# Stage robot: an industrial arm that carries a humanoid actor

**Who and why**
- For theatres and science parks that stage live shows.
- They want a robot actor that walks on air, climbs and jumps, the same way every night.

**What it is**
- A six-axis industrial arm that carries a life-size humanoid figure with driven limbs, hands and head.

**Performance**
- Payload at the arm's end face: 180 kg. In other scenes it carries scenery.
- The figure's hips are held 2.5 m from the middle of the base, with the figure upright and its feet clear of the floor.
- The arm can face every direction round its base.
- Arm axes turn at 100°/s or more, hips and knees at 180°/s or more.
- Each thigh lifts by 90° and each knee bends by 100°.
- Each hand carries a 0.3 kg prop.
- The face changes expression and the figure speaks.

**Limits**
- Figure: 1.5 to 1.9 m tall, 70 kg at most with its mount.
- Whole system without cabinet: 1,250 kg.
- Floor area of the base: 950 x 950 mm.
- Supply: 400 V three-phase, 13 kW.
- If power fails, the arm holds its position.
- Indoor stage, 10 to 35 °C, with dust and haze.

**Must fit**
- Stage frame with eight M24 anchors, at (±350, ±230) and (±230, ±350) mm.
- End face to ISO 9409-1-125-6-M10.
- Control cabinet, supplied separately.

**Volume, cost and maker**
- 2 systems a year.
- Parts and labour: €250,000 a system, without cabinet.
- The maker builds special machinery. Special tooling may cost €60,000 in all, and two fitters assemble each system.

**Design reasoning**

**What the arm and the limbs have to lift**

The worst case for the arm is scenery. With everything stretched out level, 180 kg hangs 1,150 + 1,000 + 215 = 2,365 mm from the shoulder axis A2: 180 x 9.81 x 2.365 = 4,180 N m. I estimate as much again for the arm's own weight, so A2 must hold about 8,400 N m.

The figure is lighter, about 60 kg with its mount. Since the arm carries it, each leg lifts only itself. At an estimated 8.8 kg with its centre 0.35 m out, that is 30 N m at the hip.

**Holding the actor without getting in its way**

The arm can hold the figure at the chest or at the pelvis. Held at the chest and tipped level, the waist, 0.2 m or more above the hips, would carry both legs: 2 x 8.8 x 9.81 x 0.55 = 95 N m, more than the 52 N m joint I want to use there. Held behind the pelvis, the waist carries only the upper body, about 42 N m at worst by estimate. So a flange and a 100 mm tube place the hips 235 mm ahead of the arm's end face, and the legs swing freely on both sides.

**A shoulder axis that needs help**

A2 has a 27 N m motor and a 250 to 1 cycloidal reducer. Alone it would need 8,400 / (250 x 0.85) = 40 N m from the motor all the time. A larger motor and reducer would add cost and weight. I use a hydropneumatic cylinder instead. At 180 bar its 1,860 mm² ring area pulls 33.5 kN on a lever of 200 mm, which takes 6,700 N m. About 1,700 N m is left for a drive rated at 5,700.

The slowest axis, A3, turns at 112°/s: 18.7 rpm x 240 = 4,480 rpm, within the motors' 5,000. The payload asks 180 x 9.81 x 1.215 = 2,150 N m of its 4,400, and the rest covers forearm and wrist. A1 gives 5,000 N m, and payload alone has 180 x 2.72² = 1,330 kg m², so it reaches speed in about 0.6 s; the links lengthen that.

A5 gives 1,000 N m, which holds 180 kg with its centre 0.3 m ahead of the end face: 180 x 9.81 x 0.515 = 910 N m. The other 90 would carry 40 kg at the end face, more than the parts that turn with it weigh. A4 gives 1,200 N m. A6 gives 680, enough for the payload 0.38 m off its axis.

**Wrist motors that counterweigh the forearm**

Three 11 kg motors at the wrist would be simple, but load A2 with 33 x 9.81 x 2.15 = 700 N m. I put them behind the elbow, where they ask about 260 and balance part of the forearm. A spur pair and two toothed belts drive three nested shafts, 45, 30 and 15 mm thick. Mitre gears and two more belts take A5 and A6 on to their reducers. The price is many parts, and a wrist whose axes turn one another, which the controller corrects.

**Seven cables through a turning column**

Six motor cables and the figure's feed rise through A1, which turns ±185° so that no direction is blind. A slip ring would need contacts for motors, brakes, resolvers and bus, and give endless turning that nobody asks for. The cables twist instead. Rated at 360° a metre, they need 514 mm; two clamps leave 600 mm free, so they twist 308° a metre. The four for the elbow and wrist motors then run in one hose to the elbow, while a second carries the figure's feed to the end face.

**Castings for two robots a year**

The base is cast iron, and the column and link arm are ductile iron. Forearm, wrist fork and swing housing are aluminium A356, because their weight loads A2 and A3. All are sand-cast round cores and machined at their seats. Wooden patterns and core boxes are chosen for the tooling limit; welded boxes would save them, but need many fitted plates and seams close to the reducer seats.

The spur gears are hobbed from 16MnCr5 and case-hardened. Shafts and pins are steel, ground where bearings or eyes run. The arm's reducers are bought sealed, against haze and dust.

**One joint, ten times**

Hips, knees, waist yaw and waist roll could each have their own drive. One module for all of them means one set of parts, twenty joints a year. A 0.75 N m frameless motor and a 100 to 1 strain wave reducer give 0.75 x 100 x 0.7 = 52 N m at 200°/s, against 30 N m for a level leg. The module is hollow, so leads can pass through its axis. Two right-angle actuators pitch the waist: one leads and the other takes up play, so I count the torque of one.

Shoulders, elbows, wrists, neck and ankles use bought servo actuators. An outstretched arm of about 3 kg with its prop asks 3 x 9.81 x 0.25 + 0.3 x 9.81 x 0.57 = 9 N m of a 20 N m shoulder.

Frames near the trunk are milled from 7075 plate and billet. Shins, ankles, feet and head take frames of bent 5052 sheet, which cost less. Left and right limbs share their frames.

**Face, hands and skin**

A face moved by small motors would need a mechanism for every feature. A projector behind a translucent nylon face changes everything at once, and a loudspeaker sits in the chest. Each finger has one worm servo at the knuckle and a link that bends its outer part.

The skin is printed in nylon powder, mostly 2.5 mm thick. Moulds for so many shapes would not pay at two sets a year.

**Power along the limbs**

A board in the chest feeds 48 V and the bus to each limb in a chain. Legs and waist have 8 A time-lag fuses, and their thinnest lead carries 10 A. Arms and neck have 5 A fuses.

**Assembly and service**

The cable tube is pressed into the base. The column comes next, with the A1 reducer already screwed to it, then the link arm, counterbalance and forearm. The wrist fork follows, then the shafts and rear motors, and last the swing housing. The cables are laid with A1 at zero, and both clamps are tightened. Joint modules are built aside and added with the limbs, and the chest's shells close last. With its leads unplugged and any shell over it off, a module comes out once its output and its six M4 flange screws are undone. The wrist belts lie behind two flat covers.

**Against the brief**

- Payload 180 kg: the drives hold it with the counterbalance, up to 0.3 m ahead of the end face; castings and the wrist's gears, bearings and belts to be tested.
- Reach: met, 2.9 m with hips 1 m high and soles 0.23 m off the floor.
- Every direction: met, ±185°.
- Speeds: met by the gearing, 112°/s at the slowest arm axis and 200°/s at hips and knees. Full-load cues are to be tested.
- Thigh and knee: met, 105° and 120°.
- Prop: the drives hold it; nylon fingers to be tested.
- Face and speech: provided; brightness and loudness to be tested.
- Figure: height met, 1.67 m; mass about 60 kg, to be weighed.
- Whole system: about 1,110 kg, to be weighed.
- Floor area: met, 830 x 832 mm with the sockets.
- Anchors: met, eight 26 mm holes at (±350, ±230) and (±230, ±350) mm.
- End face: 125 mm circle, six M10 and dowel provided; the 63 mm centring bore is to be checked against the standard.
- Supply: 400 V met. The arm's motors total 23 kW and the figure's feed 1.4 kW, so cues must share 13 kW; to be worked out cue by cue, then tested.
- Power failure: all six arm motors have spring brakes; holding to be tested.
- Dust, haze and temperature: to be tested.
- Cost and tooling: not costed. The shared module and frames, wooden patterns, bent sheet and printed skin serve them.
- Two fitters: to be tested.
- The same every night: repeatability and wear to be tested.

Weak spots, all still open; the model still lacks every change named here:
- If the counterbalance loses its gas, a stretched arm with full payload exceeds A2's rated torque, though not its 14,000 N m peak. Before release it needs a pressure switch that then stops the arm, with a way to the cabinet for its lead, as both clamps in A1 are full, and A2's brake must hold it alone: (8,400 + 180 x 9.81 x 0.3) / 250 = 36 N m at the motor with the payload 0.3 m ahead of the end face, plus a margin for stopping and for the arm's estimated weight that has to be worked out.
- The figure has no brakes and sinks without power. With open windings a raised leg would drop, so the drivers of all joints but the fingers, which have worm gears, short them when the 48 V goes. The figure then sinks slowly; how slowly is to be tested. Neither its joints nor the arm's have hard stops. Before release the figure's joints need stops that spare their leads, and A1, A2 and A3 need buffered ones, worked out for full payload at full speed; A1's has to swing along a little, as ±185° is more than a full turn.
- The outer hose keeps A4 and A6 to part of their ±350°. How far they may turn has to be worked out and set in the controller.
- All joints of a leg at rated torque and full speed draw about 24 A for some tenths of a second, and the 8 A fuse has to ride through that. Both legs together would ask 48 A of a 30 A feed. The fuse's melting curve has to be checked against the cues, which need staggered moves or a larger feed.
- Some screws bear directly on nylon, which creeps, so a shell could work loose above the stage. They need washers or metal sleeves.

design.py (build123d, millimetres) builds the pieces and their assembly, and ends with product, the parts list, where each made piece names the folder of its shop programs. Its other words: bodies: what moves as one, the first standing still; joins: how the copies of a body hold; joints: a tree, each at 0 in the pose drawn; loops: pins that close a linkage; couples: gears, screws, belts and cables; cables: drawn only; order: each copy with the way it comes from, and how far; show: about six seconds of the product at work; stands: false if it is held, hung or bolted down; mounted: what a wall, door or bench holds; yearly: how many are made in a year; spec: the ratings, loads, sizes and flows of such a product; drives: what moves each axis; tools: tool points with their payload. Part 1 of 6:

FILE: design.py
"""Stage robot: a six-axis industrial arm that carries a humanoid figure behind its pelvis.

Each link has a frame of its own, with X forward, Y to the robot's left and Z up when its joint stands at zero.
"""
import functools
import math
from bisect import bisect
from collections import namedtuple
from contextlib import contextmanager
from copy import copy
from itertools import accumulate

from build123d import *


# ---------------------------------------------------------------- axes of the arm
A2_OUT, A2_HIGH = 350, 675  # A2 from A1 and from the floor
LINK_LENGTH = 1150  # A2 to A3
FOREARM_LENGTH, FOREARM_DROP = 1000, 41  # A3 to the wrist centre, and A4 below A3
FLANGE_OUT = 215  # wrist centre to the tool flange
ARM_POSE = {"A1": 0, "A2": -24, "A3": -9, "A4": 0, "A5": 36, "A6": 0}  # from an upright link arm and a level forearm
ARM_RANGE = {"A1": (-185, 185), "A2": (-50, 85), "A3": (-210, 65), "A4": (-350, 350), "A5": (-125, 125), "A6": (-350, 350)}

# ---------------------------------------------------------------- standard sizes
PITCH = {2: 0.4, 2.5: 0.45, 3: 0.5, 4: 0.7, 5: 0.8, 6: 1, 8: 1.25, 10: 1.5, 12: 1.75, 16: 2}  # ISO 261, coarse
TAP_DRILL = {2: 1.6, 2.5: 2.05, 3: 2.5, 4: 3.3, 5: 4.2, 6: 5, 8: 6.8, 10: 8.5, 12: 10.2, 16: 14}
CLEAR = {2: 2.4, 2.5: 2.9, 3: 3.4, 4: 4.5, 5: 5.5, 6: 6.6, 8: 9, 10: 11, 12: 13.5, 16: 17.5, 24: 26}  # ISO 273, medium
HEAD = {2: (3.8, 1.5), 2.5: (4.5, 2), 3: (5.5, 2.5), 4: (7, 3), 5: (8.5, 4), 6: (10, 5), 8: (13, 6), 10: (16, 8), 12: (18, 10), 16: (24, 14)}  # ISO 4762: head, key
BEARING = {"6002": (15, 32, 9), "6202": (15, 35, 11), "6006": (30, 55, 13), "6812": (60, 78, 10), "6816": (80, 100, 10)}  # bore, outside, width
KEY = {15: (5, 5, 3), 24: (8, 7, 4), 30: (8, 5, 3), 32: (10, 8, 5), 38: (10, 8, 5), 45: (8, 5, 3)}  # DIN 6885 by shaft: wide, high, sunk; the low form on tubes
PRESS = 0.04  # what a pressed shaft has over its bore
SEAT_FIT = 0.01  # the same under a bearing: k5 on the shaft, N7 in the housing
SLIP, LARGE_SLIP = 0.04, 0.16  # what a pilot has under its bore; the same in a large bore that is circled with an end mill
GLUE_GAP = 0.04
KEY_PLAY = 0.04  # a hub's keyway over its key
LEAD_IN = 0.5

X, Y, Z = Vector(1, 0, 0), Vector(0, 1, 0), Vector(0, 0, 1)
UP, DOWN = (Align.CENTER, Align.CENTER, Align.MIN), (Align.CENTER, Align.CENTER, Align.MAX)


# ---------------------------------------------------------------- sketches and features that many pieces use
def facing(origin, normal, across=None):
    """The plane through origin that looks along normal."""
    return Plane(origin=origin, z_dir=normal, x_dir=across or (Y if abs(normal.X) > 0.9 else X))


def polar(radius, angle):
    return radius * math.cos(math.radians(angle)), radius * math.sin(math.radians(angle))


def ring(circle, count, start=0):
    """Places evenly spaced on a bolt circle."""
    return [polar(circle / 2, start + 360 * k / count) for k in range(count)]


def grid(wide, high):
    return [(i * wide / 2, j * high / 2) for i, j in ((1, 1), (-1, 1), (-1, -1), (1, -1))]


def polygon(corners):
    """A face through corners (x, y), or (x, y, radius) where the corner is rounded."""
    turns = []
    for before, corner, after in zip([corners[-1], *corners], corners, [*corners[1:], corners[0]]):
        here = Vector(*corner[:2])
        if len(corner) == 2:
            turns.append([here])
            continue
        back, on = ((Vector(*p[:2]) - here).normalized() for p in (before, after))
        half = math.radians(back.get_angle(on)) / 2
        run, rise = corner[2] / math.tan(half), corner[2] / math.sin(half) - corner[2]
        turns.append([here + back * run, here + (back + on).normalized() * rise, here + on * run])
    return joined(turns)


def hull(circles):
    """A face round circles (x, y, radius), listed in turn; radius 0 is a corner."""
    if sum(a[0] * b[1] - a[1] * b[0] for a, b in zip(circles, [*circles[1:], circles[0]])) < -1e-6:
        circles = circles[::-1]

    def normal(a, b):
        dx, dy = b[0] - a[0], b[1] - a[1]
        return math.degrees(math.atan2(dy, dx) - math.acos((a[2] - b[2]) / math.hypot(dx, dy)))

    turns = []
    for before, circle, after in zip([circles[-1], *circles], circles, [*circles[1:], circles[0]]):
        first = normal(before, circle)
        sweep = (normal(circle, after) - first) % 360
        turns.append([Vector(*circle[:2]) + Vector(*polar(circle[2], first + sweep * k)) for k in ((0, 0.5, 1) if circle[2] else (0,))])
    return joined(turns)


def joined(turns):
    """The face that corners (one point) and arcs (three points) bound when lines join them."""
    edges = []
    for turn, after in zip(turns, [*turns[1:], turns[0]]):
        if len(turn) == 3:
            edges.append(Edge.make_three_point_arc(*turn))
        if (after[0] - turn[-1]).length > 1e-6:
            edges.append(Edge.make_line(turn[-1], after[0]))
    face = Face(Wire(edges))
    return face if face.normal_at().Z > 0 else -face


def rectangle(wide, high, radius=0, at=(0, 0)):
    return polygon([(at[0] + x, at[1] + y, radius)[: 3 if radius else 2] for x, y in grid(wide, high)])


def slot(start, end, wide):
    return hull([(*start, wide / 2), (*end, wide / 2)])


def mirrored(half):
    """The outline that has these corners on one side of its upright axis."""
    return polygon([*half, *((-x, *rest) for x, *rest in half[::-1] if x)])


def spun(profile, plane=Plane.XY):
    """The solid of a profile (radius, height[, rounding]) revolved about the plane's normal."""
    return plane * Solid.revolve(Plane.XZ * polygon(profile), 360, Axis.Z)


def rod(d, start, end, plane=Plane.XY):
    return Solid.make_cylinder(d / 2, abs(end - start), plane.offset(min(start, end)))


def prism(face, start, end, plane=Plane.XY):
    return Solid.extrude(plane.offset(start) * face, plane.z_dir * (end - start))


def stepped(outside, inside=(), edge=LEAD_IN):
    """The profile of a turned piece from its steps (diameter, from, to), outside and inside, with its outer corners chamfered."""
    corners = [p for d, a, b in outside for p in ((d / 2, a), (d / 2, b))]
    corners += [p for d, a, b in inside[::-1] for p in ((d / 2, b), (d / 2, a))] or [(0, outside[-1][2]), (0, outside[0][1])]
    profile = []
    for before, here, after in zip([corners[-1], *corners], corners, [*corners[1:], corners[0]]):
        back, on = Vector(*before) - Vector(*here), Vector(*after) - Vector(*here)
        if here[0] > 0 and on.cross(back).Z > 0 and min(back.length, on.length) > 2 * edge > 0:
            profile += [tuple(Vector(*here) + way.normalized() * edge)[:2] for way in (back, on)]
        else:
            profile.append(here)
    return profile


# A pattern of holes: plane looks out of the metal; thread is the tapped length; sink is a counterbore (diameter, depth); fine is a pitch other than the coarse one.
Holes = namedtuple("Holes", "plane spots d depth thread sink fine", defaults=(0, None, None))


def tapped(plane, spots, size, thread, through=False):
    return Holes(plane, spots, size, thread if through else thread + math.ceil(2.5 * PITCH[size]), thread)


def passing(plane, spots, size, depth, sunk=0):
    return Holes(plane, spots, CLEAR[size], depth, 0, (HEAD[size][0] + (1 if size < 8 else 2), sunk) if sunk else None)


def drill(*patterns):
    """Cuts patterns of holes from the part that is being built."""
    tools = []
    for holes in patterns:
        steps = [holes.sink] if holes.sink else []
        steps += [(holes.d, holes.thread)] if holes.thread else []
        if holes.depth > holes.thread:
            steps.append((TAP_DRILL[holes.d] if holes.thread else holes.d, holes.depth))
        tops = [0, *(depth for _, depth in steps)]
        tool = spun([(0, 0), *(p for (d, depth), top in zip(steps, tops) for p in ((d / 2, -top), (d / 2, -depth))), (0, -tops[-1])])
        tools += [holes.plane.location * Pos(x, y) * tool for x, y in holes.spots]
    add(tools, mode=Mode.SUBTRACT)


def threads(*patterns):
    """The tapped holes of a bought piece, as the product lists them."""
    return [{"male": False, "d": h.d, "pitch": h.fine or PITCH[h.d], "from": tuple(h.plane.from_local_coords((x, y, 0))), "to": tuple(h.plane.from_local_coords((x, y, -h.thread)))}
            for h in patterns if h.thread for x, y in h.spots]


def keyway_top(shaft):
    """How far a hub's keyway reaches from the axis."""
    return shaft / 2 + KEY[shaft][1] - KEY[shaft][2] + 0.3


def keyway(shaft, start, end):
    """The keyway of a hub on the Z axis, toward +X."""
    return prism(rectangle(keyway_top(shaft), KEY[shaft][0] + KEY_PLAY, at=(keyway_top(shaft) / 2, 0)), start, end)


def key_bar(shaft, middle, length, more=0):
    """A round-ended key on the +X side of a shaft along Z; with more, its seat."""
    wide, high, sunk = KEY[shaft]
    outline = hull([(0, k * (length - wide) / 2, wide / 2) for k in (-1, 1)])
    return prism(outline, 0, high + more, facing((shaft / 2 - sunk, 0, middle), X))


def teeth(module, count, backlash, turn=0):
    """The outline of an involute spur gear of 20 degrees, with a tooth on +X."""
    pitch, pressure = module * count / 2, math.radians(20)
    base, root, tip = pitch * math.cos(pressure), pitch - 1.25 * module, pitch + module
    involute = lambda r: math.tan(math.acos(min(base / r, 1))) - math.acos(min(base / r, 1))
    half = lambda r: math.degrees((math.pi * module / 2 - backlash) / (2 * pitch) + involute(pitch) - involute(r))
    foot = root + 0.35 * module
    flank = [(root, half(foot) + math.degrees(0.22 * module / root)), *((r, half(r)) for r in (foot, (foot + tip) / 2, tip))]
    turns = []
    for k in range(count):
        rising, falling = ([Vector(*polar(r, turn + 360 * k / count + side * a)) for r, a in flank] for side in (-1, 1))
        turns += [rising[:1], rising[1:], falling[:0:-1], falling[:1]]
    return joined(turns)


# ---------------------------------------------------------------- sculpted bodies, lofted through rows
def section(x, y0, y1, z0, z1, n, mid, slope):
    """The outline across X at x: y0 to y1 wide at height mid, z0 to z1 high. n: 2 an ellipse, 3 full, 6 nearly square; (above, below) if they differ. Both halves lean in from mid by slope, the draft."""
    y, half, edges = (y0 + y1) / 2, (y1 - y0) / 2, []
    for high, power in zip((z1 - mid, z0 - mid), n if isinstance(n, tuple) else (n, n)):
        lean = min(slope * abs(high), 0.6 * half)
        turns = [k * math.pi / 400 for k in range(401)]
        rise = [abs(math.sin(t)) ** (2 / power) if 0 < k < 400 else 0 for k, t in enumerate(turns)]
        fine = [Vector(x, y + (half - lean * r) * math.copysign(abs(math.cos(t)) ** (2 / power), math.cos(t)), mid + high * r) for t, r in zip(turns, rise)]
        run = [0, *accumulate((b - a).length for a, b in zip(fine, fine[1:]))]
        spots = [(bisect(run, s := run[-1] * k / 12) - 1, s) for k in range(1, 12)]
        points = [fine[0], *(fine[i] + (fine[i + 1] - fine[i]) * ((s - run[i]) / (run[i + 1] - run[i])) for i, s in spots), fine[-1]]
        ways = [Vector(0, -lean, way * high).normalized() * (run[-1] / 12) for way in (1, -1)]
        edges.append(Edge.make_spline(points, ways, parameters=list(range(13)), scale=False))
    return Wire(edges)


def rounded(s, depth, how):
    """Rows that close the end s over depth: a "dome", a barrel about "y" or "z" (which narrows at its tip, for draft), the same with round edges ("nose" about y, "cap" about z), or "flat" with an edge of that radius."""
    x, y0, y1, z0, z1, n, mid = s
    y, out = (y0 + y1) / 2, []
    for f in (0.12, 0.2, 0.3, 0.4, 0.5, 0.6, 0.7, 0.8, 0.87, 0.93, 0.97, 0.99, 1):
        fy, fz = {"dome": (f, f), "y": (1, f), "z": (f, 1 - (1 - f) ** 4 * 1.3), "nose": (1 - 0.35 * (1 - f) ** 1.5, f), "cap": (f, f ** 0.45), "flat": (1, 1)}[how]
        edge = abs(depth) * (1 - f) * (how == "flat")
        out.append((x + depth * (1 - math.sqrt(1 - f * f)), y + (y0 - y) * fy + edge, y + (y1 - y) * fy - edge, mid + (z0 - mid) * fz + edge, mid + (z1 - mid) * fz - edge, n, mid))
    return out


def even(rows, count=None):
    """Rows at even steps, on curves that pass through the given ones and never overshoot them: a loft through uneven sections bulges."""
    flat = [(*r[:5], *(r[5] if isinstance(r[5], tuple) else (r[5], r[5])), r[6]) for r in rows]
    steps = [math.hypot(b[0] - a[0], max(abs(v - u) for u, v in zip(a[1:5], b[1:5]))) for a, b in zip(flat, flat[1:])]
    rates = [[(v - u) / h for u, v in zip(a, b)] for a, b, h in zip(flat, flat[1:], steps)]
    slopes = [rates[0], *([2 * p * q / (p + q) if p * q > 0 else 0 for p, q in zip(a, b)] for a, b in zip(rates, rates[1:])), rates[-1]]
    out, count = [], count or min(max(round(sum(steps) / 15), 20), 40)
    for i in range(count):
        s, k = i * sum(steps) / (count - 1), 0
        while k < len(steps) - 1 and s > steps[k]:
            s, k = s - steps[k], k + 1
        t, h = s / steps[k], steps[k]
        r = [(1 + 2 * t) * (1 - t) ** 2 * a + t * (1 - t) ** 2 * h * p + t * t * (3 - 2 * t) * b + t * t * (t - 1) * h * q for a, b, p, q in zip(flat[k], flat[k + 1], slopes[k], slopes[k + 1])]
        out.append((*r[:5], (r[5], r[6]), r[7]))
    return out


def laid(rows, wall, start, end, past, count=None):
    rows = [(*r[:5], r[5] if len(r) > 5 else 2.5, r[6] if len(r) > 6 else (r[3] + r[4]) / 2) for r in rows]
    if wall:
        slope = lambda k, i: (rows[min(k + 1, len(rows) - 1)][i] - rows[max(k - 1, 0)][i]) / (rows[min(k + 1, len(rows) - 1)][0] - rows[max(k - 1, 0)][0])
        rows = [(r[0], *(r[i] + wall * math.hypot(1, slope(k, i)) * (1 if i % 2 else -1) for i in range(1, 5)), *r[5:]) for k, r in enumerate(rows)]
    for way, how in ((1, start), (-1, end)):
        first, rest = (rows[0], rows[1:]) if way > 0 else (rows[-1], rows[-2::-1])
        first = (first[0] + way * (wall if how else -past * bool(wall)), *first[1:])
        rows = ((rounded(first, way * max(how[0] - wall, 1), how[1]) if how else [first]) + rest)[::way]
    return even(rows, count)


def body(rows, wall=0.0, start=None, end=None, past=1.0, draft=1.5, at=Plane.XY, count=None, boards=False):
    """A smooth solid along X through rows (x, y0, y1, z0, z1, n, mid); n and mid may be left off.
    start, end: (depth, "dome", "y", "z" or "flat") closes that end; None cuts it square.
    With wall: the room inside, which runs past a square end. at: where X, Y and Z lie. count: of its sections.
    boards: as a pattern or core box has it, which is glued up from one board between each two sections."""
    rows = laid(rows, wall, start, end, past, count)
    near = [(rows[max(k - 1, 0)], rows[min(k + 1, len(rows) - 1)]) for k in range(len(rows))]
    steep = [min(math.hypot(1, max(abs(b[1] - a[1]), abs(b[2] - a[2])) / (b[0] - a[0])), 4) for a, b in near]
    return Solid.make_loft([at * section(*r, math.tan(math.radians(draft)) * s) for r, s in zip(rows, steep)], ruled=boards)


# ================================================================ the arm's castings
# Each casting's function gives its body and its hollows; with stock, as they leave the sand.
ALONG_X, ALONG_Y = facing((0, 0, 0), X), facing((0, 0, 0), Y)
SIDE = Plane.XZ  # a side view: X forward, Z up; it looks to the robot's right

# Cycloidal reducers: body and flange diameters, flange from and to below the output face, length, output face, pilot, bolt circles (diameter, count, thread)
Reducer = namedtuple("Reducer", "body flange top bottom length output pilot case_bolts output_bolts")
A1_REDUCER = Reducer(400, 470, 25, 50, 120, 340, 140, (436, 16, 12), (280, 12, 16))
A2_REDUCER = Reducer(260, 330, 85, 115, 123, 230, 120, (298, 12, 16), (180, 12, 16))
A3_REDUCER = Reducer(250, 312, 8, 35, 110, 220, 100, (282, 12, 12), (140, 12, 16))
A4_REDUCER = Reducer(180, 228, 10, 30, 90, 150, 56, (204, 12, 10), (84, 12, 10))
A5_REDUCER = Reducer(150, 190, 4, 20, 65, 132, 80, (170, 8, 8), (110, 8, 10))
A6_REDUCER = Reducer(140, 180, 17, 35, 80, 124, 50, (160, 8, 8), (90, 6, 10))
PILOT_HIGH = 5

# Servo motors: square, body length, cap diameter and length, pilot, bolt square, thread, shaft diameter and length
Motor = namedtuple("Motor", "square length cap cap_length pilot bolts thread shaft shaft_length")
LARGE_MOTOR = Motor(190, 190, 120, 45, 110, 152, 12, 38, 80)
ELBOW_MOTOR = Motor(155, 175, 105, 25, 110, 116, 10, 32, 58)
WRIST_MOTOR = Motor(126, 195, 90, 30, 110, 92, 8, 24, 50)


def bolt_ring(bolts):
    return ring(bolts[0], bolts[1], 180 / bolts[1])


def motor_holes(plane, motor, thread, through=False):
    return tapped(plane, grid(motor.bolts, motor.bolts), motor.thread, thread, through)


# ---------------------------------------------------------------- base
FOOT_WIDE, FOOT_CORNER, FOOT_HIGH = 830, 260, 30
BASE_TOP, BASE_DECK, BASE_WALL = 240, 32, 18
BASE_LOW_R, BASE_TOP_R = 345, 200
BASE_WINDOW = [(-70, 95, 14), (25, 95, 14), (70, 170, 14), (-25, 170, 14)]
TOWER_BACK, TOWER_FRONT, TOWER_WIDE, TOWER_TOP = -385, -255, 250, 330
SOCKET_WINDOW, SOCKET_Z = (170, 110), 150
A1_TUBE_D, A1_TUBE_WALL = 90, 3
ANCHOR_HOLES = passing(facing((0, 0, FOOT_HIGH), Z), grid(700, 460) + grid(460, 700), 24, FOOT_HIGH)  # for M24 anchors
BASE_A1_HOLES = passing(facing((0, 0, BASE_TOP - BASE_DECK), -Z), bolt_ring(A1_REDUCER.output_bolts), 16, BASE_DECK, sunk=3)
SOCKET_FACE = facing((TOWER_BACK, 0, SOCKET_Z), -X)
SOCKET_PLATE_SIZE, SOCKET_PLATE_BOLTS, EARTH_AT = (210, 150), grid(190, 130), (0, 65)
BASE_SOCKET_HOLES = tapped(SOCKET_FACE, [*SOCKET_PLATE_BOLTS, EARTH_AT], 6, 12)
DRAFT = 2


def drafted(face, start, end, plane=Plane.XY, draft=DRAFT):
    """A prism that narrows from start to end."""
    placed = plane.offset(start) * (face if end > start else -face)
    return Solid.extrude_taper(placed, plane.z_dir * (end - start), draft)


def base_casting(stock=0):
    deck, inset = BASE_TOP - BASE_DECK, BASE_WALL + 4
    tower = lambda wall, back: rectangle(TOWER_FRONT - back + 12 - 2 * wall, TOWER_WIDE + 20 - 2 * wall, 26 - wall, ((back + TOWER_FRONT) / 2 + 6, 0))
    with BuildPart() as outside:
        add(drafted(rectangle(FOOT_WIDE, FOOT_WIDE, FOOT_CORNER), 0, FOOT_HIGH))
        add(prism(rectangle(FOOT_WIDE, FOOT_WIDE, FOOT_CORNER), -stock, 0) if stock else [])
        add(spun([(0, 10), (BASE_LOW_R + 25, 10), (BASE_LOW_R + 25, FOOT_HIGH), (BASE_LOW_R, FOOT_HIGH, 25), (BASE_TOP_R, deck + 10, 30), (BASE_TOP_R - 1, BASE_TOP + stock), (0, BASE_TOP + stock)]))
        add(drafted(tower(0, TOWER_BACK - 11), 10, TOWER_TOP))
    cone = spun([(0, -20), (BASE_LOW_R - inset + 2, -20), (BASE_LOW_R - inset, FOOT_HIGH, 20), (BASE_TOP_R - inset + 8, deck, 15), (0, deck)])
    duct = drafted(tower(BASE_WALL, TOWER_BACK - 8), -20, TOWER_TOP - BASE_WALL) + prism(rectangle(*SOCKET_WINDOW, 15), -60, 30, SOCKET_FACE)
    windows = [prism(polygon([(side * x, z, r) for x, z, r in BASE_WINDOW]), 150, 370, facing((0, 0, 0), Vector(*polar(1, turn)), Vector(*polar(1, turn + 90))))
               for turn, side in ((45, 1), (120, -1), (240, 1), (315, -1))]
    return outside.part, [cone, duct, rod(A1_TUBE_D - 2 * stock, deck - 10, BASE_TOP + 30), *windows]


def make_base():
    outside, hollows = base_casting()
    with BuildPart() as base:
        add(outside)
        add(hollows, mode=Mode.SUBTRACT)
        add(prism(rectangle(TOWER_WIDE + 40, 170), 0, 20, SOCKET_FACE), mode=Mode.SUBTRACT)
        add(rod(A1_REDUCER.pilot, BASE_TOP - PILOT_HIGH - 1, BASE_TOP), mode=Mode.SUBTRACT)
        drill(ANCHOR_HOLES, BASE_A1_HOLES, BASE_SOCKET_HOLES)
    return base.part


# ---------------------------------------------------------------- rotating column
SKIRT_R, SKIRT_LOW, SKIRT_HIGH = 240, BASE_TOP + A1_REDUCER.bottom, 385
DECK_UNDER, DECK_TOP, A1_PAD = 412, 435, 445
A1_MODULE, A1_GEAR_TEETH, A1_PINION_TEETH, A1_MOTOR_TURN = 3, 75, 25, 144
A1_MOTOR_FACE = facing((*polar(A1_MODULE * (A1_GEAR_TEETH + A1_PINION_TEETH) / 2, A1_MOTOR_TURN), A1_PAD), Z, Vector(*polar(1, A1_MOTOR_TURN)))
A1_SEAL_D, A1_SEAL_WIDE = 110, 12  # DIN 3760: closes the gear room round the cable tube
BARREL_R, BARREL_RIGHT, BARREL_FLOOR, BARREL_LEFT, BARREL_WALL = 250, 20, 48, 165, 26
A2_AXIS = facing((A2_OUT, 0, A2_HIGH), Y)
COLUMN_SIDE = [(A2_OUT, A2_HIGH, BARREL_R), (70, 440, 30), (205, 405, 30)]
COLUMN_WEB = [(A2_OUT - 20, A2_HIGH - 30, 180), (88, 452, 16), (215, 430, 16)]  # cored out from the barrel
COLUMN_SHOULDER = [(20, -150, 170, 380, 442, 3), (120, -180, 200, 372, 447, 3), (220, -150, 190, 385, 447, 3), (300, -70, 150, 408, 447, 3), (370, -10, 110, 422, 447, 3)]
COLUMN_TAIL = [(-505, -186, -90, 555, 685, 3.5), (-420, -186, -76, 530, 692, 3.5), (-320, -184, -62, 468, 686, 3.5), (-220, -182, -56, 405, 655, 3.5), (-100, -180, -54, 390, 575, 3.5), (0, -174, -56, 390, 495, 3.5), (80, -160, -62, 392, 445, 3)]
TAIL_WALL, TAIL_WINDOW = 15, (-320, 575, 70)
PIVOT, PIVOT_BOSS_D = (-440, 620), 100  # the counterbalance's rear pin
BALANCE_Y, EYE_WIDE, PIN_D, PIN_LENGTH = -255, 40, 40, 100
PIVOT_FACE = facing((PIVOT[0], BALANCE_Y + EYE_WIDE / 2 + 0.5, PIVOT[1]), -Y)
PIVOT_DEPTH = 70
GAUGE_LUG = (34, 36, 40)  # a plain block by which A2 is zeroed
HOLDER_SEAT, HOLDER_SEAT_SIZE = facing((58, -110, 450), Z), (76, 26)  # where the two hoses begin
COLUMN_HOLDER_HOLES = tapped(HOLDER_SEAT, [(-4, 0), (22, 0)], 6, 14)
COLUMN_A1_HOLES = tapped(facing((0, 0, SKIRT_LOW), -Z), bolt_ring(A1_REDUCER.case_bolts), 12, 24)
COLUMN_A1_MOTOR_HOLES = motor_holes(A1_MOTOR_FACE, LARGE_MOTOR, 22)
COLUMN_A2_HOLES = passing(A2_AXIS.offset(BARREL_FLOOR), bolt_ring(A2_REDUCER.case_bolts), 16, BARREL_FLOOR - BARREL_RIGHT)
COLUMN_A2_MOTOR_HOLES = motor_holes(A2_AXIS.offset(BARREL_FLOOR), LARGE_MOTOR, BARREL_FLOOR - BARREL_RIGHT - PILOT_HIGH - 4, through=True)


def column_casting(stock=0):
    with BuildPart() as wall:
        add(prism(hull(COLUMN_SIDE), -BARREL_LEFT, -BARREL_RIGHT - 2, SIDE))
        fillet(wall.faces().sort_by(Axis.Y)[-1].edges(), 22)
    with BuildPart() as outside:
        add(spun([(0, SKIRT_LOW - stock), (SKIRT_R, SKIRT_LOW - stock), (SKIRT_R, SKIRT_HIGH + 12, 50), (SKIRT_R - 40, DECK_TOP, 40), (0, DECK_TOP)]))
        add([wall.part, rod(A2_REDUCER.flange + 6, BARREL_RIGHT - stock, BARREL_RIGHT + 4, A2_AXIS)])
        add(body(COLUMN_SHOULDER, start=(40, "dome"), end=(30, "dome"), draft=0))
        add(body(COLUMN_TAIL, start=(65, "y"), end=(40, "dome"), draft=0))
        add(rod(PIVOT_BOSS_D, -100, stock, PIVOT_FACE))
        add(prism(rectangle(LARGE_MOTOR.square + 6, LARGE_MOTOR.square + 6, 22), -42, stock, A1_MOTOR_FACE))
        add(prism(rectangle(HOLDER_SEAT_SIZE[0] - 2, HOLDER_SEAT_SIZE[1] - 2, 8), -24, stock, HOLDER_SEAT))
        add(prism(rectangle(2 * GAUGE_LUG[0], GAUGE_LUG[2], 5, (BARREL_R - 12, 0)), BARREL_RIGHT + 6, BARREL_RIGHT + 6 + GAUGE_LUG[1], A2_AXIS))
    gear_room = spun([(0, SKIRT_LOW - 40), (A1_REDUCER.body / 2 - stock, SKIRT_LOW - 40), (A1_REDUCER.body / 2 - stock, SKIRT_LOW + 20), (A1_REDUCER.body / 2 + 3, SKIRT_LOW + 20), (A1_REDUCER.body / 2 + 3, DECK_UNDER, 12), (0, DECK_UNDER)])
    cup = spun([(0, BARREL_FLOOR + stock), (175, BARREL_FLOOR + stock), (175, BARREL_FLOOR + 6), (BARREL_R - BARREL_WALL, BARREL_FLOOR + 6, 15), (BARREL_R - BARREL_WALL, BARREL_LEFT + 30), (0, BARREL_LEFT + 30)], A2_AXIS)
    web = prism(hull(COLUMN_WEB), BARREL_WALL - BARREL_LEFT, -BARREL_FLOOR - 8, SIDE)
    tail = body(COLUMN_TAIL[:6], TAIL_WALL, start=(65, "y"), end=(40, "dome"), draft=0).cut(rod(PIVOT_BOSS_D - 4, -PIVOT_DEPTH - 10, 0, PIVOT_FACE), prism(rectangle(2000, 2000), 0, DECK_TOP + 5))
    window = rod(TAIL_WINDOW[2], 20, 220, facing((TAIL_WINDOW[0], 0, TAIL_WINDOW[1]), -Y))
    bores = [rod(A1_TUBE_D + 10, DECK_UNDER - 5, DECK_TOP + 60), rod(LARGE_MOTOR.pilot - 2 * stock, -50, 30, A1_MOTOR_FACE), rod(LARGE_MOTOR.pilot - 2 * stock, -10, BARREL_FLOOR + 20, A2_AXIS), rod(PIN_D - 8, -PIVOT_DEPTH - 20, 20, PIVOT_FACE)]
    return outside.part, [gear_room, cup, web, tail, window, *bores]


def make_column():
    outside, hollows = column_casting()
    with BuildPart() as column:
        add(outside)
        for hollow in hollows:
            add(hollow, mode=Mode.SUBTRACT)
        add([rod(A2_REDUCER.body, BARREL_RIGHT, BARREL_RIGHT + PILOT_HIGH + 4, A2_AXIS), rod(PIN_D, -PIVOT_DEPTH, 0, PIVOT_FACE)], mode=Mode.SUBTRACT)
        add([prism(rectangle(*HOLDER_SEAT_SIZE, 9), 0, 45, HOLDER_SEAT), rod(A1_SEAL_D, DECK_UNDER, DECK_UNDER + A1_SEAL_WIDE)], mode=Mode.SUBTRACT)
        drill(COLUMN_HOLDER_HOLES, COLUMN_A1_HOLES, COLUMN_A1_MOTOR_HOLES, COLUMN_A2_HOLES, COLUMN_A2_MOTOR_HOLES)
    return column.part


# ---------------------------------------------------------------- link arm: origin on A2, Z toward A3
LINK_LIE = Plane(origin=(0, 0, 0), x_dir=Z, z_dir=-X)  # rows: along, right, left, minus front, rear
LINK_ROWS = [(-200, -206, 95, -200, 200, 4.2, 0), (15, -210, 95, -202, 199, 4.2, 0), (44, -226, 95, -203, 198, 4.3, 0), (68, -278, 95, -204, 197, 4.6, 0), (110, -299, 95, -203, 196, 4.8, 0),
             (210, -314, 58, -188, 180, 4.5, 0), (290, -330, -12, -174, 166, 4.5, 0), (370, -346, -70, -162, 154, 4.5, 0),
             (470, -364, -112, -150, 144, 4.5, 0), (620, -380, -142, -139, 136, 4.5, 0), (800, -383, -160, -134, 134, 4.5, 0), (960, -374, -160, -145, 146, 4.5, 0), (1100, -356, -156, -163, 163, 5, 0), (1315, -340, -156, -165, 165, 5, 0)]
LINK_ENDS = dict(start=(200, "nose"), end=(165, "y"), at=LINK_LIE, count=180)
LINK_WALL, LINK_RIM, LINK_RIM_R = 16, BARREL_RIGHT - 5, 222
A2_OUTPUT = BARREL_RIGHT - A2_REDUCER.bottom  # where the link arm sits on the reducer
A2_POCKET_D, A2_FLANGE = 344, 34
HOSE_MOUTH, MOUTH_FLARE = facing((80, -243, 58), Vector(0, 0.3, 1)), [(-70, 112, 50), (-10, 90, 40), (25, 80, 33), (70, 80, 33)]  # an oval trumpet under the brow: place along it and half axes
A3_OUTPUT, A3_FLANGE, A3_SEAT_D = -168, 29, 380
HEAD_SCOOP = [(-400, 1000), (-268, 1130, 160), (-252, 1340), (-400, 1340)]  # the open side of the head, seen from the front
EYE = (-210, 20)  # the counterbalance's pin on the link arm
LOBE = [(*EYE, 60), (-120, -10, 40), (-120, 170, 40)]
LOBE_WIDE, EYE_SLOT = (-305, -180), EYE_WIDE + 8
EYE_FACE = facing((EYE[0], LOBE_WIDE[0] + 3, EYE[1]), -Y)
LINK_A2_HOLES = tapped(facing((0, A2_OUTPUT, 0), Y), bolt_ring(A2_REDUCER.output_bolts), 16, 24)
A3_AXIS = facing((0, 0, LINK_LENGTH), -Y)
LINK_A3_HOLES = passing(A3_AXIS.offset(A3_FLANGE - A3_OUTPUT), bolt_ring(A3_REDUCER.output_bolts), 16, A3_FLANGE, sunk=4)
CLAMP_SIZE, CLAMP_BOLTS = (78, 16), [(-32, 0), (32, 0)]
LINK_CLAMP_HOLES = [tapped(facing((x, y, z), -Y), CLAMP_BOLTS, 6, 22, through=True) for x, y, z in ((0, -319, 255), (40, -375, 880))]


def link_casting(stock=0):
    with BuildPart() as lobe:
        add(prism(hull(LOBE), -LOBE_WIDE[1], -LOBE_WIDE[0], SIDE))
        fillet(lobe.faces().sort_by(Axis.Y)[0].edges(), 22)
    with BuildPart() as outside:
        add(body(LINK_ROWS, **LINK_ENDS, boards=stock > 0))
        add(lobe.part)
        add(spun([(0, -70), (LINK_RIM_R - 42, -70), (LINK_RIM_R, LINK_RIM - 12, 20), (LINK_RIM_R, LINK_RIM + 30), (0, LINK_RIM + 30)], ALONG_Y))
    with BuildPart() as room:
        add(body(LINK_ROWS, LINK_WALL, **LINK_ENDS, boards=stock > 0))
        add(rod(A2_POCKET_D + 56, A2_OUTPUT - A2_FLANGE, 200, ALONG_Y), mode=Mode.SUBTRACT)
        add(prism(rectangle(600, 600), LINK_RIM - LINK_WALL - 24, 200, facing((0, 0, 100), Y)), mode=Mode.SUBTRACT)
        add(rod(A3_SEAT_D + 30, 0, A3_FLANGE - A3_OUTPUT, A3_AXIS), mode=Mode.SUBTRACT)
        add(rod(124, -130, 40, EYE_FACE), mode=Mode.SUBTRACT)
    mouth = Solid.make_loft([Wire([Edge.make_ellipse(long, short, HOSE_MOUTH.offset(at))]) for at, long, short in MOUTH_FLARE])
    seat_r, rim = A2_REDUCER.output / 2 + 5, LINK_RIM + stock
    pocket = spun([(0, A2_OUTPUT + stock), (seat_r, A2_OUTPUT + stock), (seat_r, A2_OUTPUT - 3), (A2_POCKET_D / 2, A2_OUTPUT - 3, 10), (A2_POCKET_D / 2, rim), (330, rim), (330, 110), (0, 110)], ALONG_Y)
    scoop = prism(polygon(HEAD_SCOOP), -190, 190, ALONG_X)
    slot = prism(hull([(*EYE, 47), (-300, 190, 0), (-300, -120, 0), (-155, -120, 0)]), -BALANCE_Y - EYE_SLOT / 2, -BALANCE_Y + EYE_SLOT / 2, SIDE)
    elbow = rod(A3_SEAT_D - 2 * stock, 100, -A3_OUTPUT - stock, A3_AXIS) + rod(A3_REDUCER.pilot - 2 * stock, 100, A3_FLANGE + 5 - A3_OUTPUT, A3_AXIS)
    return outside.part, [room.part, mouth, pocket, scoop, slot, elbow]


def make_link_arm():
    outside, hollows = link_casting()
    with BuildPart() as link:
        add(outside)
        for hollow in hollows:
            add(hollow, mode=Mode.SUBTRACT)
        add(rod(A2_REDUCER.pilot, A2_OUTPUT - PILOT_HIGH - 1, 0, ALONG_Y), mode=Mode.SUBTRACT)
        add([rod(PIN_D + 20, 0, 20, EYE_FACE), rod(PIN_D, -PIN_LENGTH - 12, 0, EYE_FACE)], mode=Mode.SUBTRACT)
        add([prism(rectangle(CLAMP_SIZE[0] + 8, CLAMP_SIZE[1] + 8, 9), 0, 20, holes.plane) for holes in LINK_CLAMP_HOLES], mode=Mode.SUBTRACT)
        drill(LINK_A2_HOLES, LINK_A3_HOLES, *LINK_CLAMP_HOLES)
    return link.part


# ---------------------------------------------------------------- forearm: origin on A3, X toward the wrist
FOREARM_BACK, FOREARM_SEAM = -235, 600
FOREARM_ROWS = [(FOREARM_BACK - 6, -214, 150, -134, 134, 4.5, 0), (-100, -208, 154, -127, 127, 4, 0), (40, -198, 146, -121, 121, 3.6, 0), (160, -183, 122, -119, 119, 3.1, 0),
                (300, -169, 92, -116, 116, 2.6, 0), (450, -160, 77, -115, 115, 2.2, 0), (FOREARM_SEAM + 6, -156, 74, -115, 115, 2, 0)]
FOREARM_WALL, FOREARM_END_WALL = 14, 24
A4_AXIS = facing((0, 0, -FOREARM_DROP), X)
A3_SEAT, A3_BOSS_D, A3_PAD = A3_OUTPUT + A3_REDUCER.bottom, 324, 131
WRIST_MODULE, WRIST_GEAR_TEETH, WRIST_PINION_TEETH = 2, 62, 30
WRIST_MOTOR_TURN = {"A4": 90, "A5": 210, "A6": 330}
WRIST_MOTOR_OUT = WRIST_MODULE * (WRIST_GEAR_TEETH + WRIST_PINION_TEETH) / 2
WRIST_MOTOR_AT = {axis: polar(WRIST_MOTOR_OUT, turn) for axis, turn in WRIST_MOTOR_TURN.items()}
MOTOR_PLATE_BOLTS = [(side * y, z) for y, z in ((86, 146), (112, 48), (62, -146)) for side in (-1, 1)]
FOREARM_PLATE_HOLES = tapped(facing((FOREARM_BACK, 0, -FOREARM_DROP), -X, -Y), MOTOR_PLATE_BOLTS, 10, 18)
FOREARM_A3_HOLES = tapped(facing((0, A3_SEAT, 0), -Y), bolt_ring(A3_REDUCER.case_bolts), 12, 24)
FOREARM_MOTOR_HOLES = motor_holes(facing((0, A3_PAD, 0), Y), ELBOW_MOTOR, 18)
FOREARM_CLAMP_HOLES = tapped(facing((400, 0, 75), Z, Y), CLAMP_BOLTS, 6, 14, through=True)
ELBOW_FLAT = facing(Vector(158, A3_SEAT, 0).rotate(Axis.Y, -60), X.rotate(Axis.Y, -60), Y)  # on the A3 boss, for the hoses' holder
ELBOW_FLAT_SIZE = (50, 110)
FOREARM_HOLDER_HOLES = tapped(ELBOW_FLAT, [(22, 0), (38, 0)], 6, 12)
FOREARM_A4_HOLES = tapped(A4_AXIS.offset(FOREARM_SEAM), bolt_ring(A4_REDUCER.case_bolts), 10, 22)


def forearm_casting(stock=0):
    with BuildPart() as outside:
        add(body(FOREARM_ROWS, at=SIDE))
        add(spun([(0, 0), (A3_BOSS_D / 2 + 4, 0), (A3_BOSS_D / 2, stock - A3_SEAT), (0, stock - A3_SEAT)], SIDE))
        add(drafted(rectangle(ELBOW_MOTOR.square + 20, ELBOW_MOTOR.square + 20, 24), 0, A3_PAD + stock, ALONG_Y))
    with BuildPart() as room:
        add(body(FOREARM_ROWS, FOREARM_WALL, at=SIDE))
        add([rod(800, FOREARM_BACK - 20, FOREARM_BACK + FOREARM_END_WALL, A4_AXIS), rod(400, FOREARM_SEAM - 36, FOREARM_SEAM + 20, A4_AXIS)], mode=Mode.SUBTRACT)
        add([rod(A3_BOSS_D - 6, -A3_SEAT - 36, 200, SIDE), prism(rectangle(ELBOW_MOTOR.square, ELBOW_MOTOR.square, 24), A3_PAD - 30, 200, ALONG_Y)], mode=Mode.SUBTRACT)
        add(prism(rectangle(130, 60), -12, 40, FOREARM_CLAMP_HOLES.plane), mode=Mode.SUBTRACT)
    gear_window = prism(hull([(*polar(72, turn), 54) for turn in WRIST_MOTOR_TURN.values()]), FOREARM_BACK - 70, FOREARM_BACK + 45, A4_AXIS)
    bores = [rod(A4_REDUCER.body - 2 * stock, FOREARM_SEAM - 70, FOREARM_SEAM + 70, A4_AXIS), rod(A3_REDUCER.body - 2 * stock, 50, 170, SIDE), rod(ELBOW_MOTOR.pilot - 2 * stock, 70, 160, ALONG_Y)]
    return outside.part, [room.part, gear_window, *bores]


def make_forearm():
    outside, hollows = forearm_casting()
    with BuildPart() as forearm:
        add(outside)
        for hollow in hollows:
            add(hollow, mode=Mode.SUBTRACT)
        add([rod(800, FOREARM_BACK - 20, FOREARM_BACK, A4_AXIS), rod(400, FOREARM_SEAM, FOREARM_SEAM + 20, A4_AXIS)], mode=Mode.SUBTRACT)
        add(prism(rectangle(CLAMP_SIZE[0] + 30, CLAMP_SIZE[1] + 8, 9), 0, 20, FOREARM_CLAMP_HOLES.plane), mode=Mode.SUBTRACT)
        add(prism(rectangle(*ELBOW_FLAT_SIZE, at=(ELBOW_FLAT_SIZE[0] / 2, 0)), 0, 20, ELBOW_FLAT), mode=Mode.SUBTRACT)
        drill(FOREARM_PLATE_HOLES, FOREARM_A3_HOLES, FOREARM_MOTOR_HOLES, FOREARM_A4_HOLES, FOREARM_CLAMP_HOLES, FOREARM_HOLDER_HOLES)
    return forearm.part


# ---------------------------------------------------------------- wrist body, one cast fork: origin at the wrist centre, X along A4
A4_OUTPUT = FOREARM_SEAM - FOREARM_LENGTH + A4_REDUCER.bottom
BELT_SPAN, WRIST_FRONT, WRIST_SIDE, WRIST_TIP = 235, -172, 100, 100
WRIST_ROWS = [(x, -wide, wide, -high, high, full, 0) for x, wide, high, full in (
    (A4_OUTPUT - 14, 116, 116, 2), (-362, 117, 115, 2.05), (-320, 137, 107, 2.5), (-275, 157, 95, 3.4), (-225, 164, 88, 4.2), (-170, 166, 89, 4.5), (-60, 166, 97, 4.5), (WRIST_TIP, 166, WRIST_TIP, 4.5))]
FORK_INSIDE, CROTCH_R, CROTCH_BLEND, LID_BOSS_D, A5_PAD_D = WRIST_SIDE + 4, 305, 26, 134, A5_REDUCER.output
WRIST_BACK, WRIST_FLOOR, WRIST_MOUTH_D = A4_OUTPUT - 7, A4_OUTPUT + 23, 104
SLEEVE_D, TRUNNION_D, COLLAR_D, COLLAR_HIGH, COLLAR_BOLTS = 80, 84, 108, 6, ring(96, 6)
CHEEKS, CHEEK_HIGH, CHEEK_FLOOR = {side: facing((0, side * WRIST_SIDE, 0), Y * side) for side in (1, -1)}, 40, 20
CHEEK_BORES = {1: {0: TRUNNION_D, -BELT_SPAN: SLEEVE_D}, -1: {0: A5_REDUCER.pilot, -BELT_SPAN: SLEEVE_D}}
COLLARS = {1: (0, -BELT_SPAN), -1: (-BELT_SPAN,)}
BELT_ROOM = [(0, 0, 67), (-BELT_SPAN, 0, 56)]
COVER_BOLTS = [(x, side * y) for x, y in ((54, 54), (-26, 74), (-160, 67), (-279, 44)) for side in (-1, 1)]
ROLLER_BOLT = (-122, 43)
WRIST_A5_HOLES = passing(CHEEKS[-1].offset(CHEEK_FLOOR), bolt_ring(A5_REDUCER.output_bolts), 10, CHEEK_FLOOR, sunk=10.5)
WRIST_A4_HOLES = passing(ALONG_X.offset(WRIST_FLOOR + 2), bolt_ring(A4_REDUCER.output_bolts), 10, WRIST_FLOOR + 2 - A4_OUTPUT, sunk=2)
WRIST_LID_HOLES = tapped(ALONG_X.offset(WRIST_FRONT), ring(117, 6, 30), 5, 10)
OIL_HOLE, OIL_SEAT_D = tapped(facing((-214, 0, -85), -Z), [(0, 0)], 16, 22, through=True)._replace(fine=1.5), 26  # M16 x 1.5, for the mitre gears' grease


def cheek_holes(side):
    """For the cover, the roller, the rear sleeve's collar and the trunnion's."""
    floor = CHEEKS[side].offset(CHEEK_FLOOR)
    return {"cover screws": tapped(CHEEKS[side].offset(CHEEK_HIGH), COVER_BOLTS, 5, 12), "roller screw": tapped(floor, [ROLLER_BOLT], 6, WRIST_SIDE + CHEEK_FLOOR - FORK_INSIDE, through=True),
            **{f"{'sleeve' if end else 'trunnion'} screws": tapped(floor.offset(-COLLAR_HIGH), [(end + x, y) for x, y in COLLAR_BOLTS], 6, 12, through=not end) for end in COLLARS[side]}}


def wrist_casting(stock=0):
    cross_axis = facing((-BELT_SPAN, 0, 0), Y)
    with BuildPart() as gap:
        add(spun([(CROTCH_R, -FORK_INSIDE, CROTCH_BLEND), (620, -FORK_INSIDE), (620, FORK_INSIDE), (CROTCH_R, FORK_INSIDE, CROTCH_BLEND)], facing((WRIST_FRONT - 3 - CROTCH_R, 0, 0), Y, -X)))
        add([rod(LID_BOSS_D, WRIST_FRONT - 30, WRIST_FRONT + stock, ALONG_X), rod(A5_PAD_D, -stock, CHEEK_FLOOR, CHEEKS[-1])], mode=Mode.SUBTRACT)
    with BuildPart() as chamber:
        add(prism(rectangle(196, 128, 56), -325, WRIST_FRONT - 28, ALONG_X))
        add([rod(COLLAR_D + 4, side * 66, side * WRIST_SIDE, cross_axis) for side in CHEEKS], mode=Mode.SUBTRACT)
        add(spun([(0, WRIST_FLOOR + 2), (88, WRIST_FLOOR + 2, 8), (84, -318, 12), (40, -296), (0, -296)], ALONG_X))
        add([rod(WRIST_MOUTH_D - 2 * stock, WRIST_FRONT - 40, WRIST_FRONT + 10, ALONG_X), rod(SLEEVE_D - 2 * stock, -130, 130, cross_axis), rod(SLEEVE_D + 4, -66, 66, cross_axis)])
    sides = [prism(rectangle(560, 260, at=(-110, 0)), CHEEK_HIGH + stock, 100, plane).fuse(prism(hull([(x, y, r - stock) for x, y, r in BELT_ROOM]), CHEEK_FLOOR + stock, 60, plane), rod(CHEEK_BORES[side][0] - 2 * stock, -10, 60, plane))
             for side, plane in CHEEKS.items()]
    return body(WRIST_ROWS, end=(WRIST_TIP, "nose")), [gap.part, chamber.part, *sides]


def make_wrist_body():
    outside, hollows = wrist_casting()
    with BuildPart() as wrist:
        add(outside)
        for hollow in hollows:
            add(hollow, mode=Mode.SUBTRACT)
        add([rod(300, WRIST_BACK - 20, WRIST_BACK, ALONG_X), rod(A4_REDUCER.output + 6, WRIST_BACK, A4_OUTPUT, ALONG_X), rod(OIL_SEAT_D, 0, 10, OIL_HOLE.plane)], mode=Mode.SUBTRACT)
        add([rod(A4_REDUCER.pilot, A4_OUTPUT, A4_OUTPUT + PILOT_HIGH + 1, ALONG_X), rod(48, A4_OUTPUT, WRIST_FLOOR, ALONG_X), rod(BEARING["6006"][1] - SEAT_FIT, WRIST_FLOOR - BEARING["6006"][2], WRIST_FLOOR + 3, ALONG_X)], mode=Mode.SUBTRACT)
        for side, plane in CHEEKS.items():
            drill(Holes(plane.offset(CHEEK_FLOOR), [(x, 0) for x in COLLARS[side]], COLLAR_D + 0.5, COLLAR_HIGH))
            drill(*cheek_holes(side).values())
        drill(WRIST_A5_HOLES, WRIST_A4_HOLES, WRIST_LID_HOLES, OIL_HOLE)
    return wrist.part


# ---------------------------------------------------------------- swing housing: origin at the wrist centre, X along A6
TOOL_FLANGE_HIGH = 30
A6_OUTPUT = FLANGE_OUT - TOOL_FLANGE_HIGH
SWING_FRONT, SWING_RIGHT, SWING_LEFT = A6_OUTPUT - A6_REDUCER.bottom, WRIST_SIDE - A5_REDUCER.bottom, 84
SWING_ROWS = [(-110, -96, 96, -110, 110, 5, 0), (20, -96, 96, -109, 109, 5, 0), (90, -93, 93, -100, 100, 3, 0), (SWING_FRONT + 6, -91, 91, -91, 91, 2, 0)]
SWING_SEAT_D = A5_REDUCER.flange + 6
SWING_A5_HOLES = tapped(SIDE.offset(SWING_RIGHT), bolt_ring(A5_REDUCER.case_bolts), 8, 16)
SWING_A6_HOLES = tapped(ALONG_X.offset(SWING_FRONT), bolt_ring(A6_REDUCER.case_bolts), 8, 16)

def swing_casting(stock=0):
    ring_d = BEARING["6816"][1] - 8
    across = spun([(0, -130), (A5_REDUCER.body / 2 - stock, -130), (A5_REDUCER.body / 2 - stock, -SWING_RIGHT + 15), (A5_REDUCER.body / 2 + 2, -SWING_RIGHT + 15), (A5_REDUCER.body / 2 + 2, SWING_LEFT - 20, 15),
                   (ring_d / 2, SWING_LEFT - 20), (ring_d / 2, 130), (0, 130)], ALONG_Y)
    along = spun([(0, 20), (55, 20), (A6_REDUCER.body / 2 + 2, 90, 20), (A6_REDUCER.body / 2 + 2, SWING_FRONT - 15), (A6_REDUCER.body / 2 - stock, SWING_FRONT - 15), (A6_REDUCER.body / 2 - stock, SWING_FRONT + 50), (0, SWING_FRONT + 50)], ALONG_X)
    return body(SWING_ROWS, start=(110, "y")), [across, along]


def make_swing_housing():
    outside, hollows = swing_casting()
    with BuildPart() as swing:
        add(outside)
        for hollow in hollows:
            add(hollow, mode=Mode.SUBTRACT)
        add([rod(SWING_SEAT_D, SWING_RIGHT, 130, SIDE), rod(SWING_SEAT_D, SWING_LEFT, 130, ALONG_Y), rod(300, SWING_FRONT, SWING_FRONT + 20, ALONG_X)], mode=Mode.SUBTRACT)
        add(rod(BEARING["6816"][1] - SEAT_FIT, SWING_LEFT - BEARING["6816"][2], SWING_LEFT, ALONG_Y), mode=Mode.SUBTRACT)
        drill(SWING_A5_HOLES, SWING_A6_HOLES)
    return swing.part


# ================================================================ the arm's machined pieces
def turned(profile, *patterns, cuts=()):
    with BuildPart() as part:
        revolve(Plane.XZ * polygon(profile), Axis.Z)
        if cuts:
            add(list(cuts), mode=Mode.SUBTRACT)
        if patterns:
            drill(*patterns)
    return part.part


# ---------------------------------------------------------------- spur gears
# A gear: module, teeth, where the teeth run from and to, the blank's steps outside and inside, the shaft that it is keyed to
Gear = namedtuple("Gear", "module count start end outside inside shaft")
BACKLASH = 0.15
A1_INPUT_D, A1_INPUT_BORE, A1_INPUT_PROUD, A1_GEAR_WIDE = 140, 96, 6, 30
A1_INPUT_BOLTS = ring(118, 6)
A1_GEAR_HOLES = passing(Plane.XY.offset(A1_GEAR_WIDE), A1_INPUT_BOLTS, 8, A1_GEAR_WIDE - 4, sunk=9)
PINION_BACK, SLIDE_HIGH, SLIDE_SUNK = FOREARM_BACK - 11, 12, 6
PULLEY_BACK = PINION_BACK - SLIDE_HIGH + SLIDE_SUNK
A4_GEAR_AT, A4_GEAR_WIDE, BRIDGE_ENDS = -168, 16, (-150, -132)  # along the forearm
A4_GEAR_SEAT = (BEARING["6812"][0] + SEAT_FIT, *BRIDGE_ENDS)
SHAFT_D = {"A6": 15, "A5": 30, "A4": 45}
SHAFT_BORE = {"A6": 0, "A5": 21, "A4": 36}
BUSH_LONG = 25  # steadies the A6 shaft in the front end of the A5 shaft


def gear(module, count, start, end, hub, inside, shaft, *seats):
    """hub, and the bearing seats beyond it: diameter, from, to."""
    outside = [(hub[0], hub[1], start)] * (hub[1] < start) + [(module * (count + 2), start, end)] + [(hub[0], end, hub[2])] * (hub[2] > end)
    return Gear(module, count, start, end, [*outside, *seats], inside, shaft)


def seat_and_bore(bearing, shaft, start, end):
    _, d, wide = BEARING[bearing]
    return [(d - SEAT_FIT, start, start + wide), (shaft - PRESS, start + wide, end)]


GEARS = {"A1 centre gear": gear(A1_MODULE, A1_GEAR_TEETH, 0, A1_GEAR_WIDE, (0, 0, 0), [(A1_INPUT_D, 0, 4), (A1_INPUT_BORE, 4, A1_GEAR_WIDE)], None),
         "A1 pinion": gear(A1_MODULE, A1_PINION_TEETH, 0, 40, (0, 0, 0), [(LARGE_MOTOR.shaft - PRESS, 0, 40)], LARGE_MOTOR.shaft),
         "A4 shaft gear": gear(WRIST_MODULE, WRIST_GEAR_TEETH, A4_GEAR_AT, A4_GEAR_AT + A4_GEAR_WIDE, (64, A4_GEAR_AT, BRIDGE_ENDS[0]), seat_and_bore("6006", SHAFT_D["A4"], A4_GEAR_AT, BRIDGE_ENDS[1]), SHAFT_D["A4"], A4_GEAR_SEAT),
         "A4 pinion": gear(WRIST_MODULE, WRIST_PINION_TEETH, A4_GEAR_AT - 1, A4_GEAR_AT + A4_GEAR_WIDE + 1, (42, PINION_BACK, A4_GEAR_AT), [(WRIST_MOTOR.shaft - PRESS, PINION_BACK, A4_GEAR_AT + A4_GEAR_WIDE + 1)], WRIST_MOTOR.shaft)}


def make_gear(name):
    g = GEARS[name]
    with BuildPart() as wheel:
        revolve(Plane.XZ * polygon(stepped(g.outside, g.inside)), Axis.Z)
        with BuildSketch(Plane.XY.offset(g.start)):
            Circle(g.module * (g.count + 4) / 2)
            add(teeth(g.module, g.count, BACKLASH), mode=Mode.SUBTRACT)
        extrude(amount=g.end - g.start, mode=Mode.SUBTRACT)
        if g.shaft:
            add(keyway(g.shaft, g.inside[0][1], g.inside[-1][2]), mode=Mode.SUBTRACT)
        else:
            drill(A1_GEAR_HOLES)
    return wheel.part


# ---------------------------------------------------------------- belt stages behind the elbow, HTD 8M
# A belt: pitch, pitch line over the pulley's rim, back over the pitch line, tooth (wide, high), width
Belt = namedtuple("Belt", "pitch land back tooth wide")
REAR_BELT, WRIST_BELT = Belt(8, 0.69, 1.9, (4.6, 3.2), 20), Belt(5, 0.57, 1.2, (3, 1.9), 25)
SHAFT_PULLEY_TEETH, MOTOR_PULLEY_TEETH, PULLEY_FACE, PULLEY_FLANGE, GROOVE_D, GROOVE_DEEP = 44, 22, 22, 2, 5.4, 3.5
REAR_BELT_AT = {"A6": -232, "A5": -205}  # where the teeth begin, along the forearm
A5_PULLEY_HUB = (52, -170)
# A pulley: teeth, where they begin, the angle of a groove, the blank's steps outside and inside, the shaft that it is keyed to
Pulley = namedtuple("Pulley", "count start turn outside inside shaft")


def pitch_radius(belt, count):
    return count * belt.pitch / (2 * math.pi)


def rear_pulleys(axis):
    """Each pulley has one flange, so that the belt is guided on both sides."""
    start, end = REAR_BELT_AT[axis], REAR_BELT_AT[axis] + PULLEY_FACE
    large, small = (round(2 * (pitch_radius(REAR_BELT, count) - REAR_BELT.land), 2) for count in (SHAFT_PULLEY_TEETH, MOTOR_PULLEY_TEETH))
    hub = [(A5_PULLEY_HUB[0], end + PULLEY_FLANGE, A5_PULLEY_HUB[1])] * (axis == "A5")
    bore = seat_and_bore("6202", SHAFT_D[axis], start, A5_PULLEY_HUB[1]) if hub else [(SHAFT_D[axis] - PRESS, start, end + PULLEY_FLANGE)]
    return {f"{axis} shaft pulley": Pulley(SHAFT_PULLEY_TEETH, start, WRIST_MOTOR_TURN[axis] + 180, [(large, start, end), (round(large) + 7, end, end + PULLEY_FLANGE), *hub], bore, SHAFT_D[axis]),
            f"{axis} motor pulley": Pulley(MOTOR_PULLEY_TEETH, start, 180 / MOTOR_PULLEY_TEETH, [(42, PULLEY_BACK, start - PULLEY_FLANGE), (round(small) + 7, start - PULLEY_FLANGE, start), (small, start, end)], [(WRIST_MOTOR.shaft - PRESS, PULLEY_BACK, end)], WRIST_MOTOR.shaft)}


PULLEYS = rear_pulleys("A5") | rear_pulleys("A6")


def pulley_grooves(pulley):
    rim = pitch_radius(REAR_BELT, pulley.count) - REAR_BELT.land
    groove = hull([(rim - GROOVE_DEEP + GROOVE_D / 2, 0, GROOVE_D / 2), (rim + 1, 0, GROOVE_D / 2)])
    return [Rot(0, 0, pulley.turn + 360 * k / pulley.count) * groove for k in range(pulley.count)]


def make_rear_pulley(name):
    pulley = PULLEYS[name]
    with BuildPart() as wheel:
        revolve(Plane.XZ * polygon(stepped(pulley.outside, pulley.inside)), Axis.Z)
        with BuildSketch(Plane.XY.offset(pulley.start)):
            add(pulley_grooves(pulley))
        extrude(amount=PULLEY_FACE, mode=Mode.SUBTRACT)
        add(keyway(pulley.shaft, pulley.inside[0][1], pulley.inside[-1][2]), mode=Mode.SUBTRACT)
    return wheel.part


# ---------------------------------------------------------------- the three coaxial shafts, along the forearm
APEX = FOREARM_LENGTH - BELT_SPAN  # where the mitre gears' axes meet
MITRE_TEETH, MITRE_BACK, MITRE_KEY, KEY_LENGTH = 20, 53, 43, 18
MITRES = {"large": (3.5, 13, 48), "small": (2, 8, 30)}  # module, face width, hub
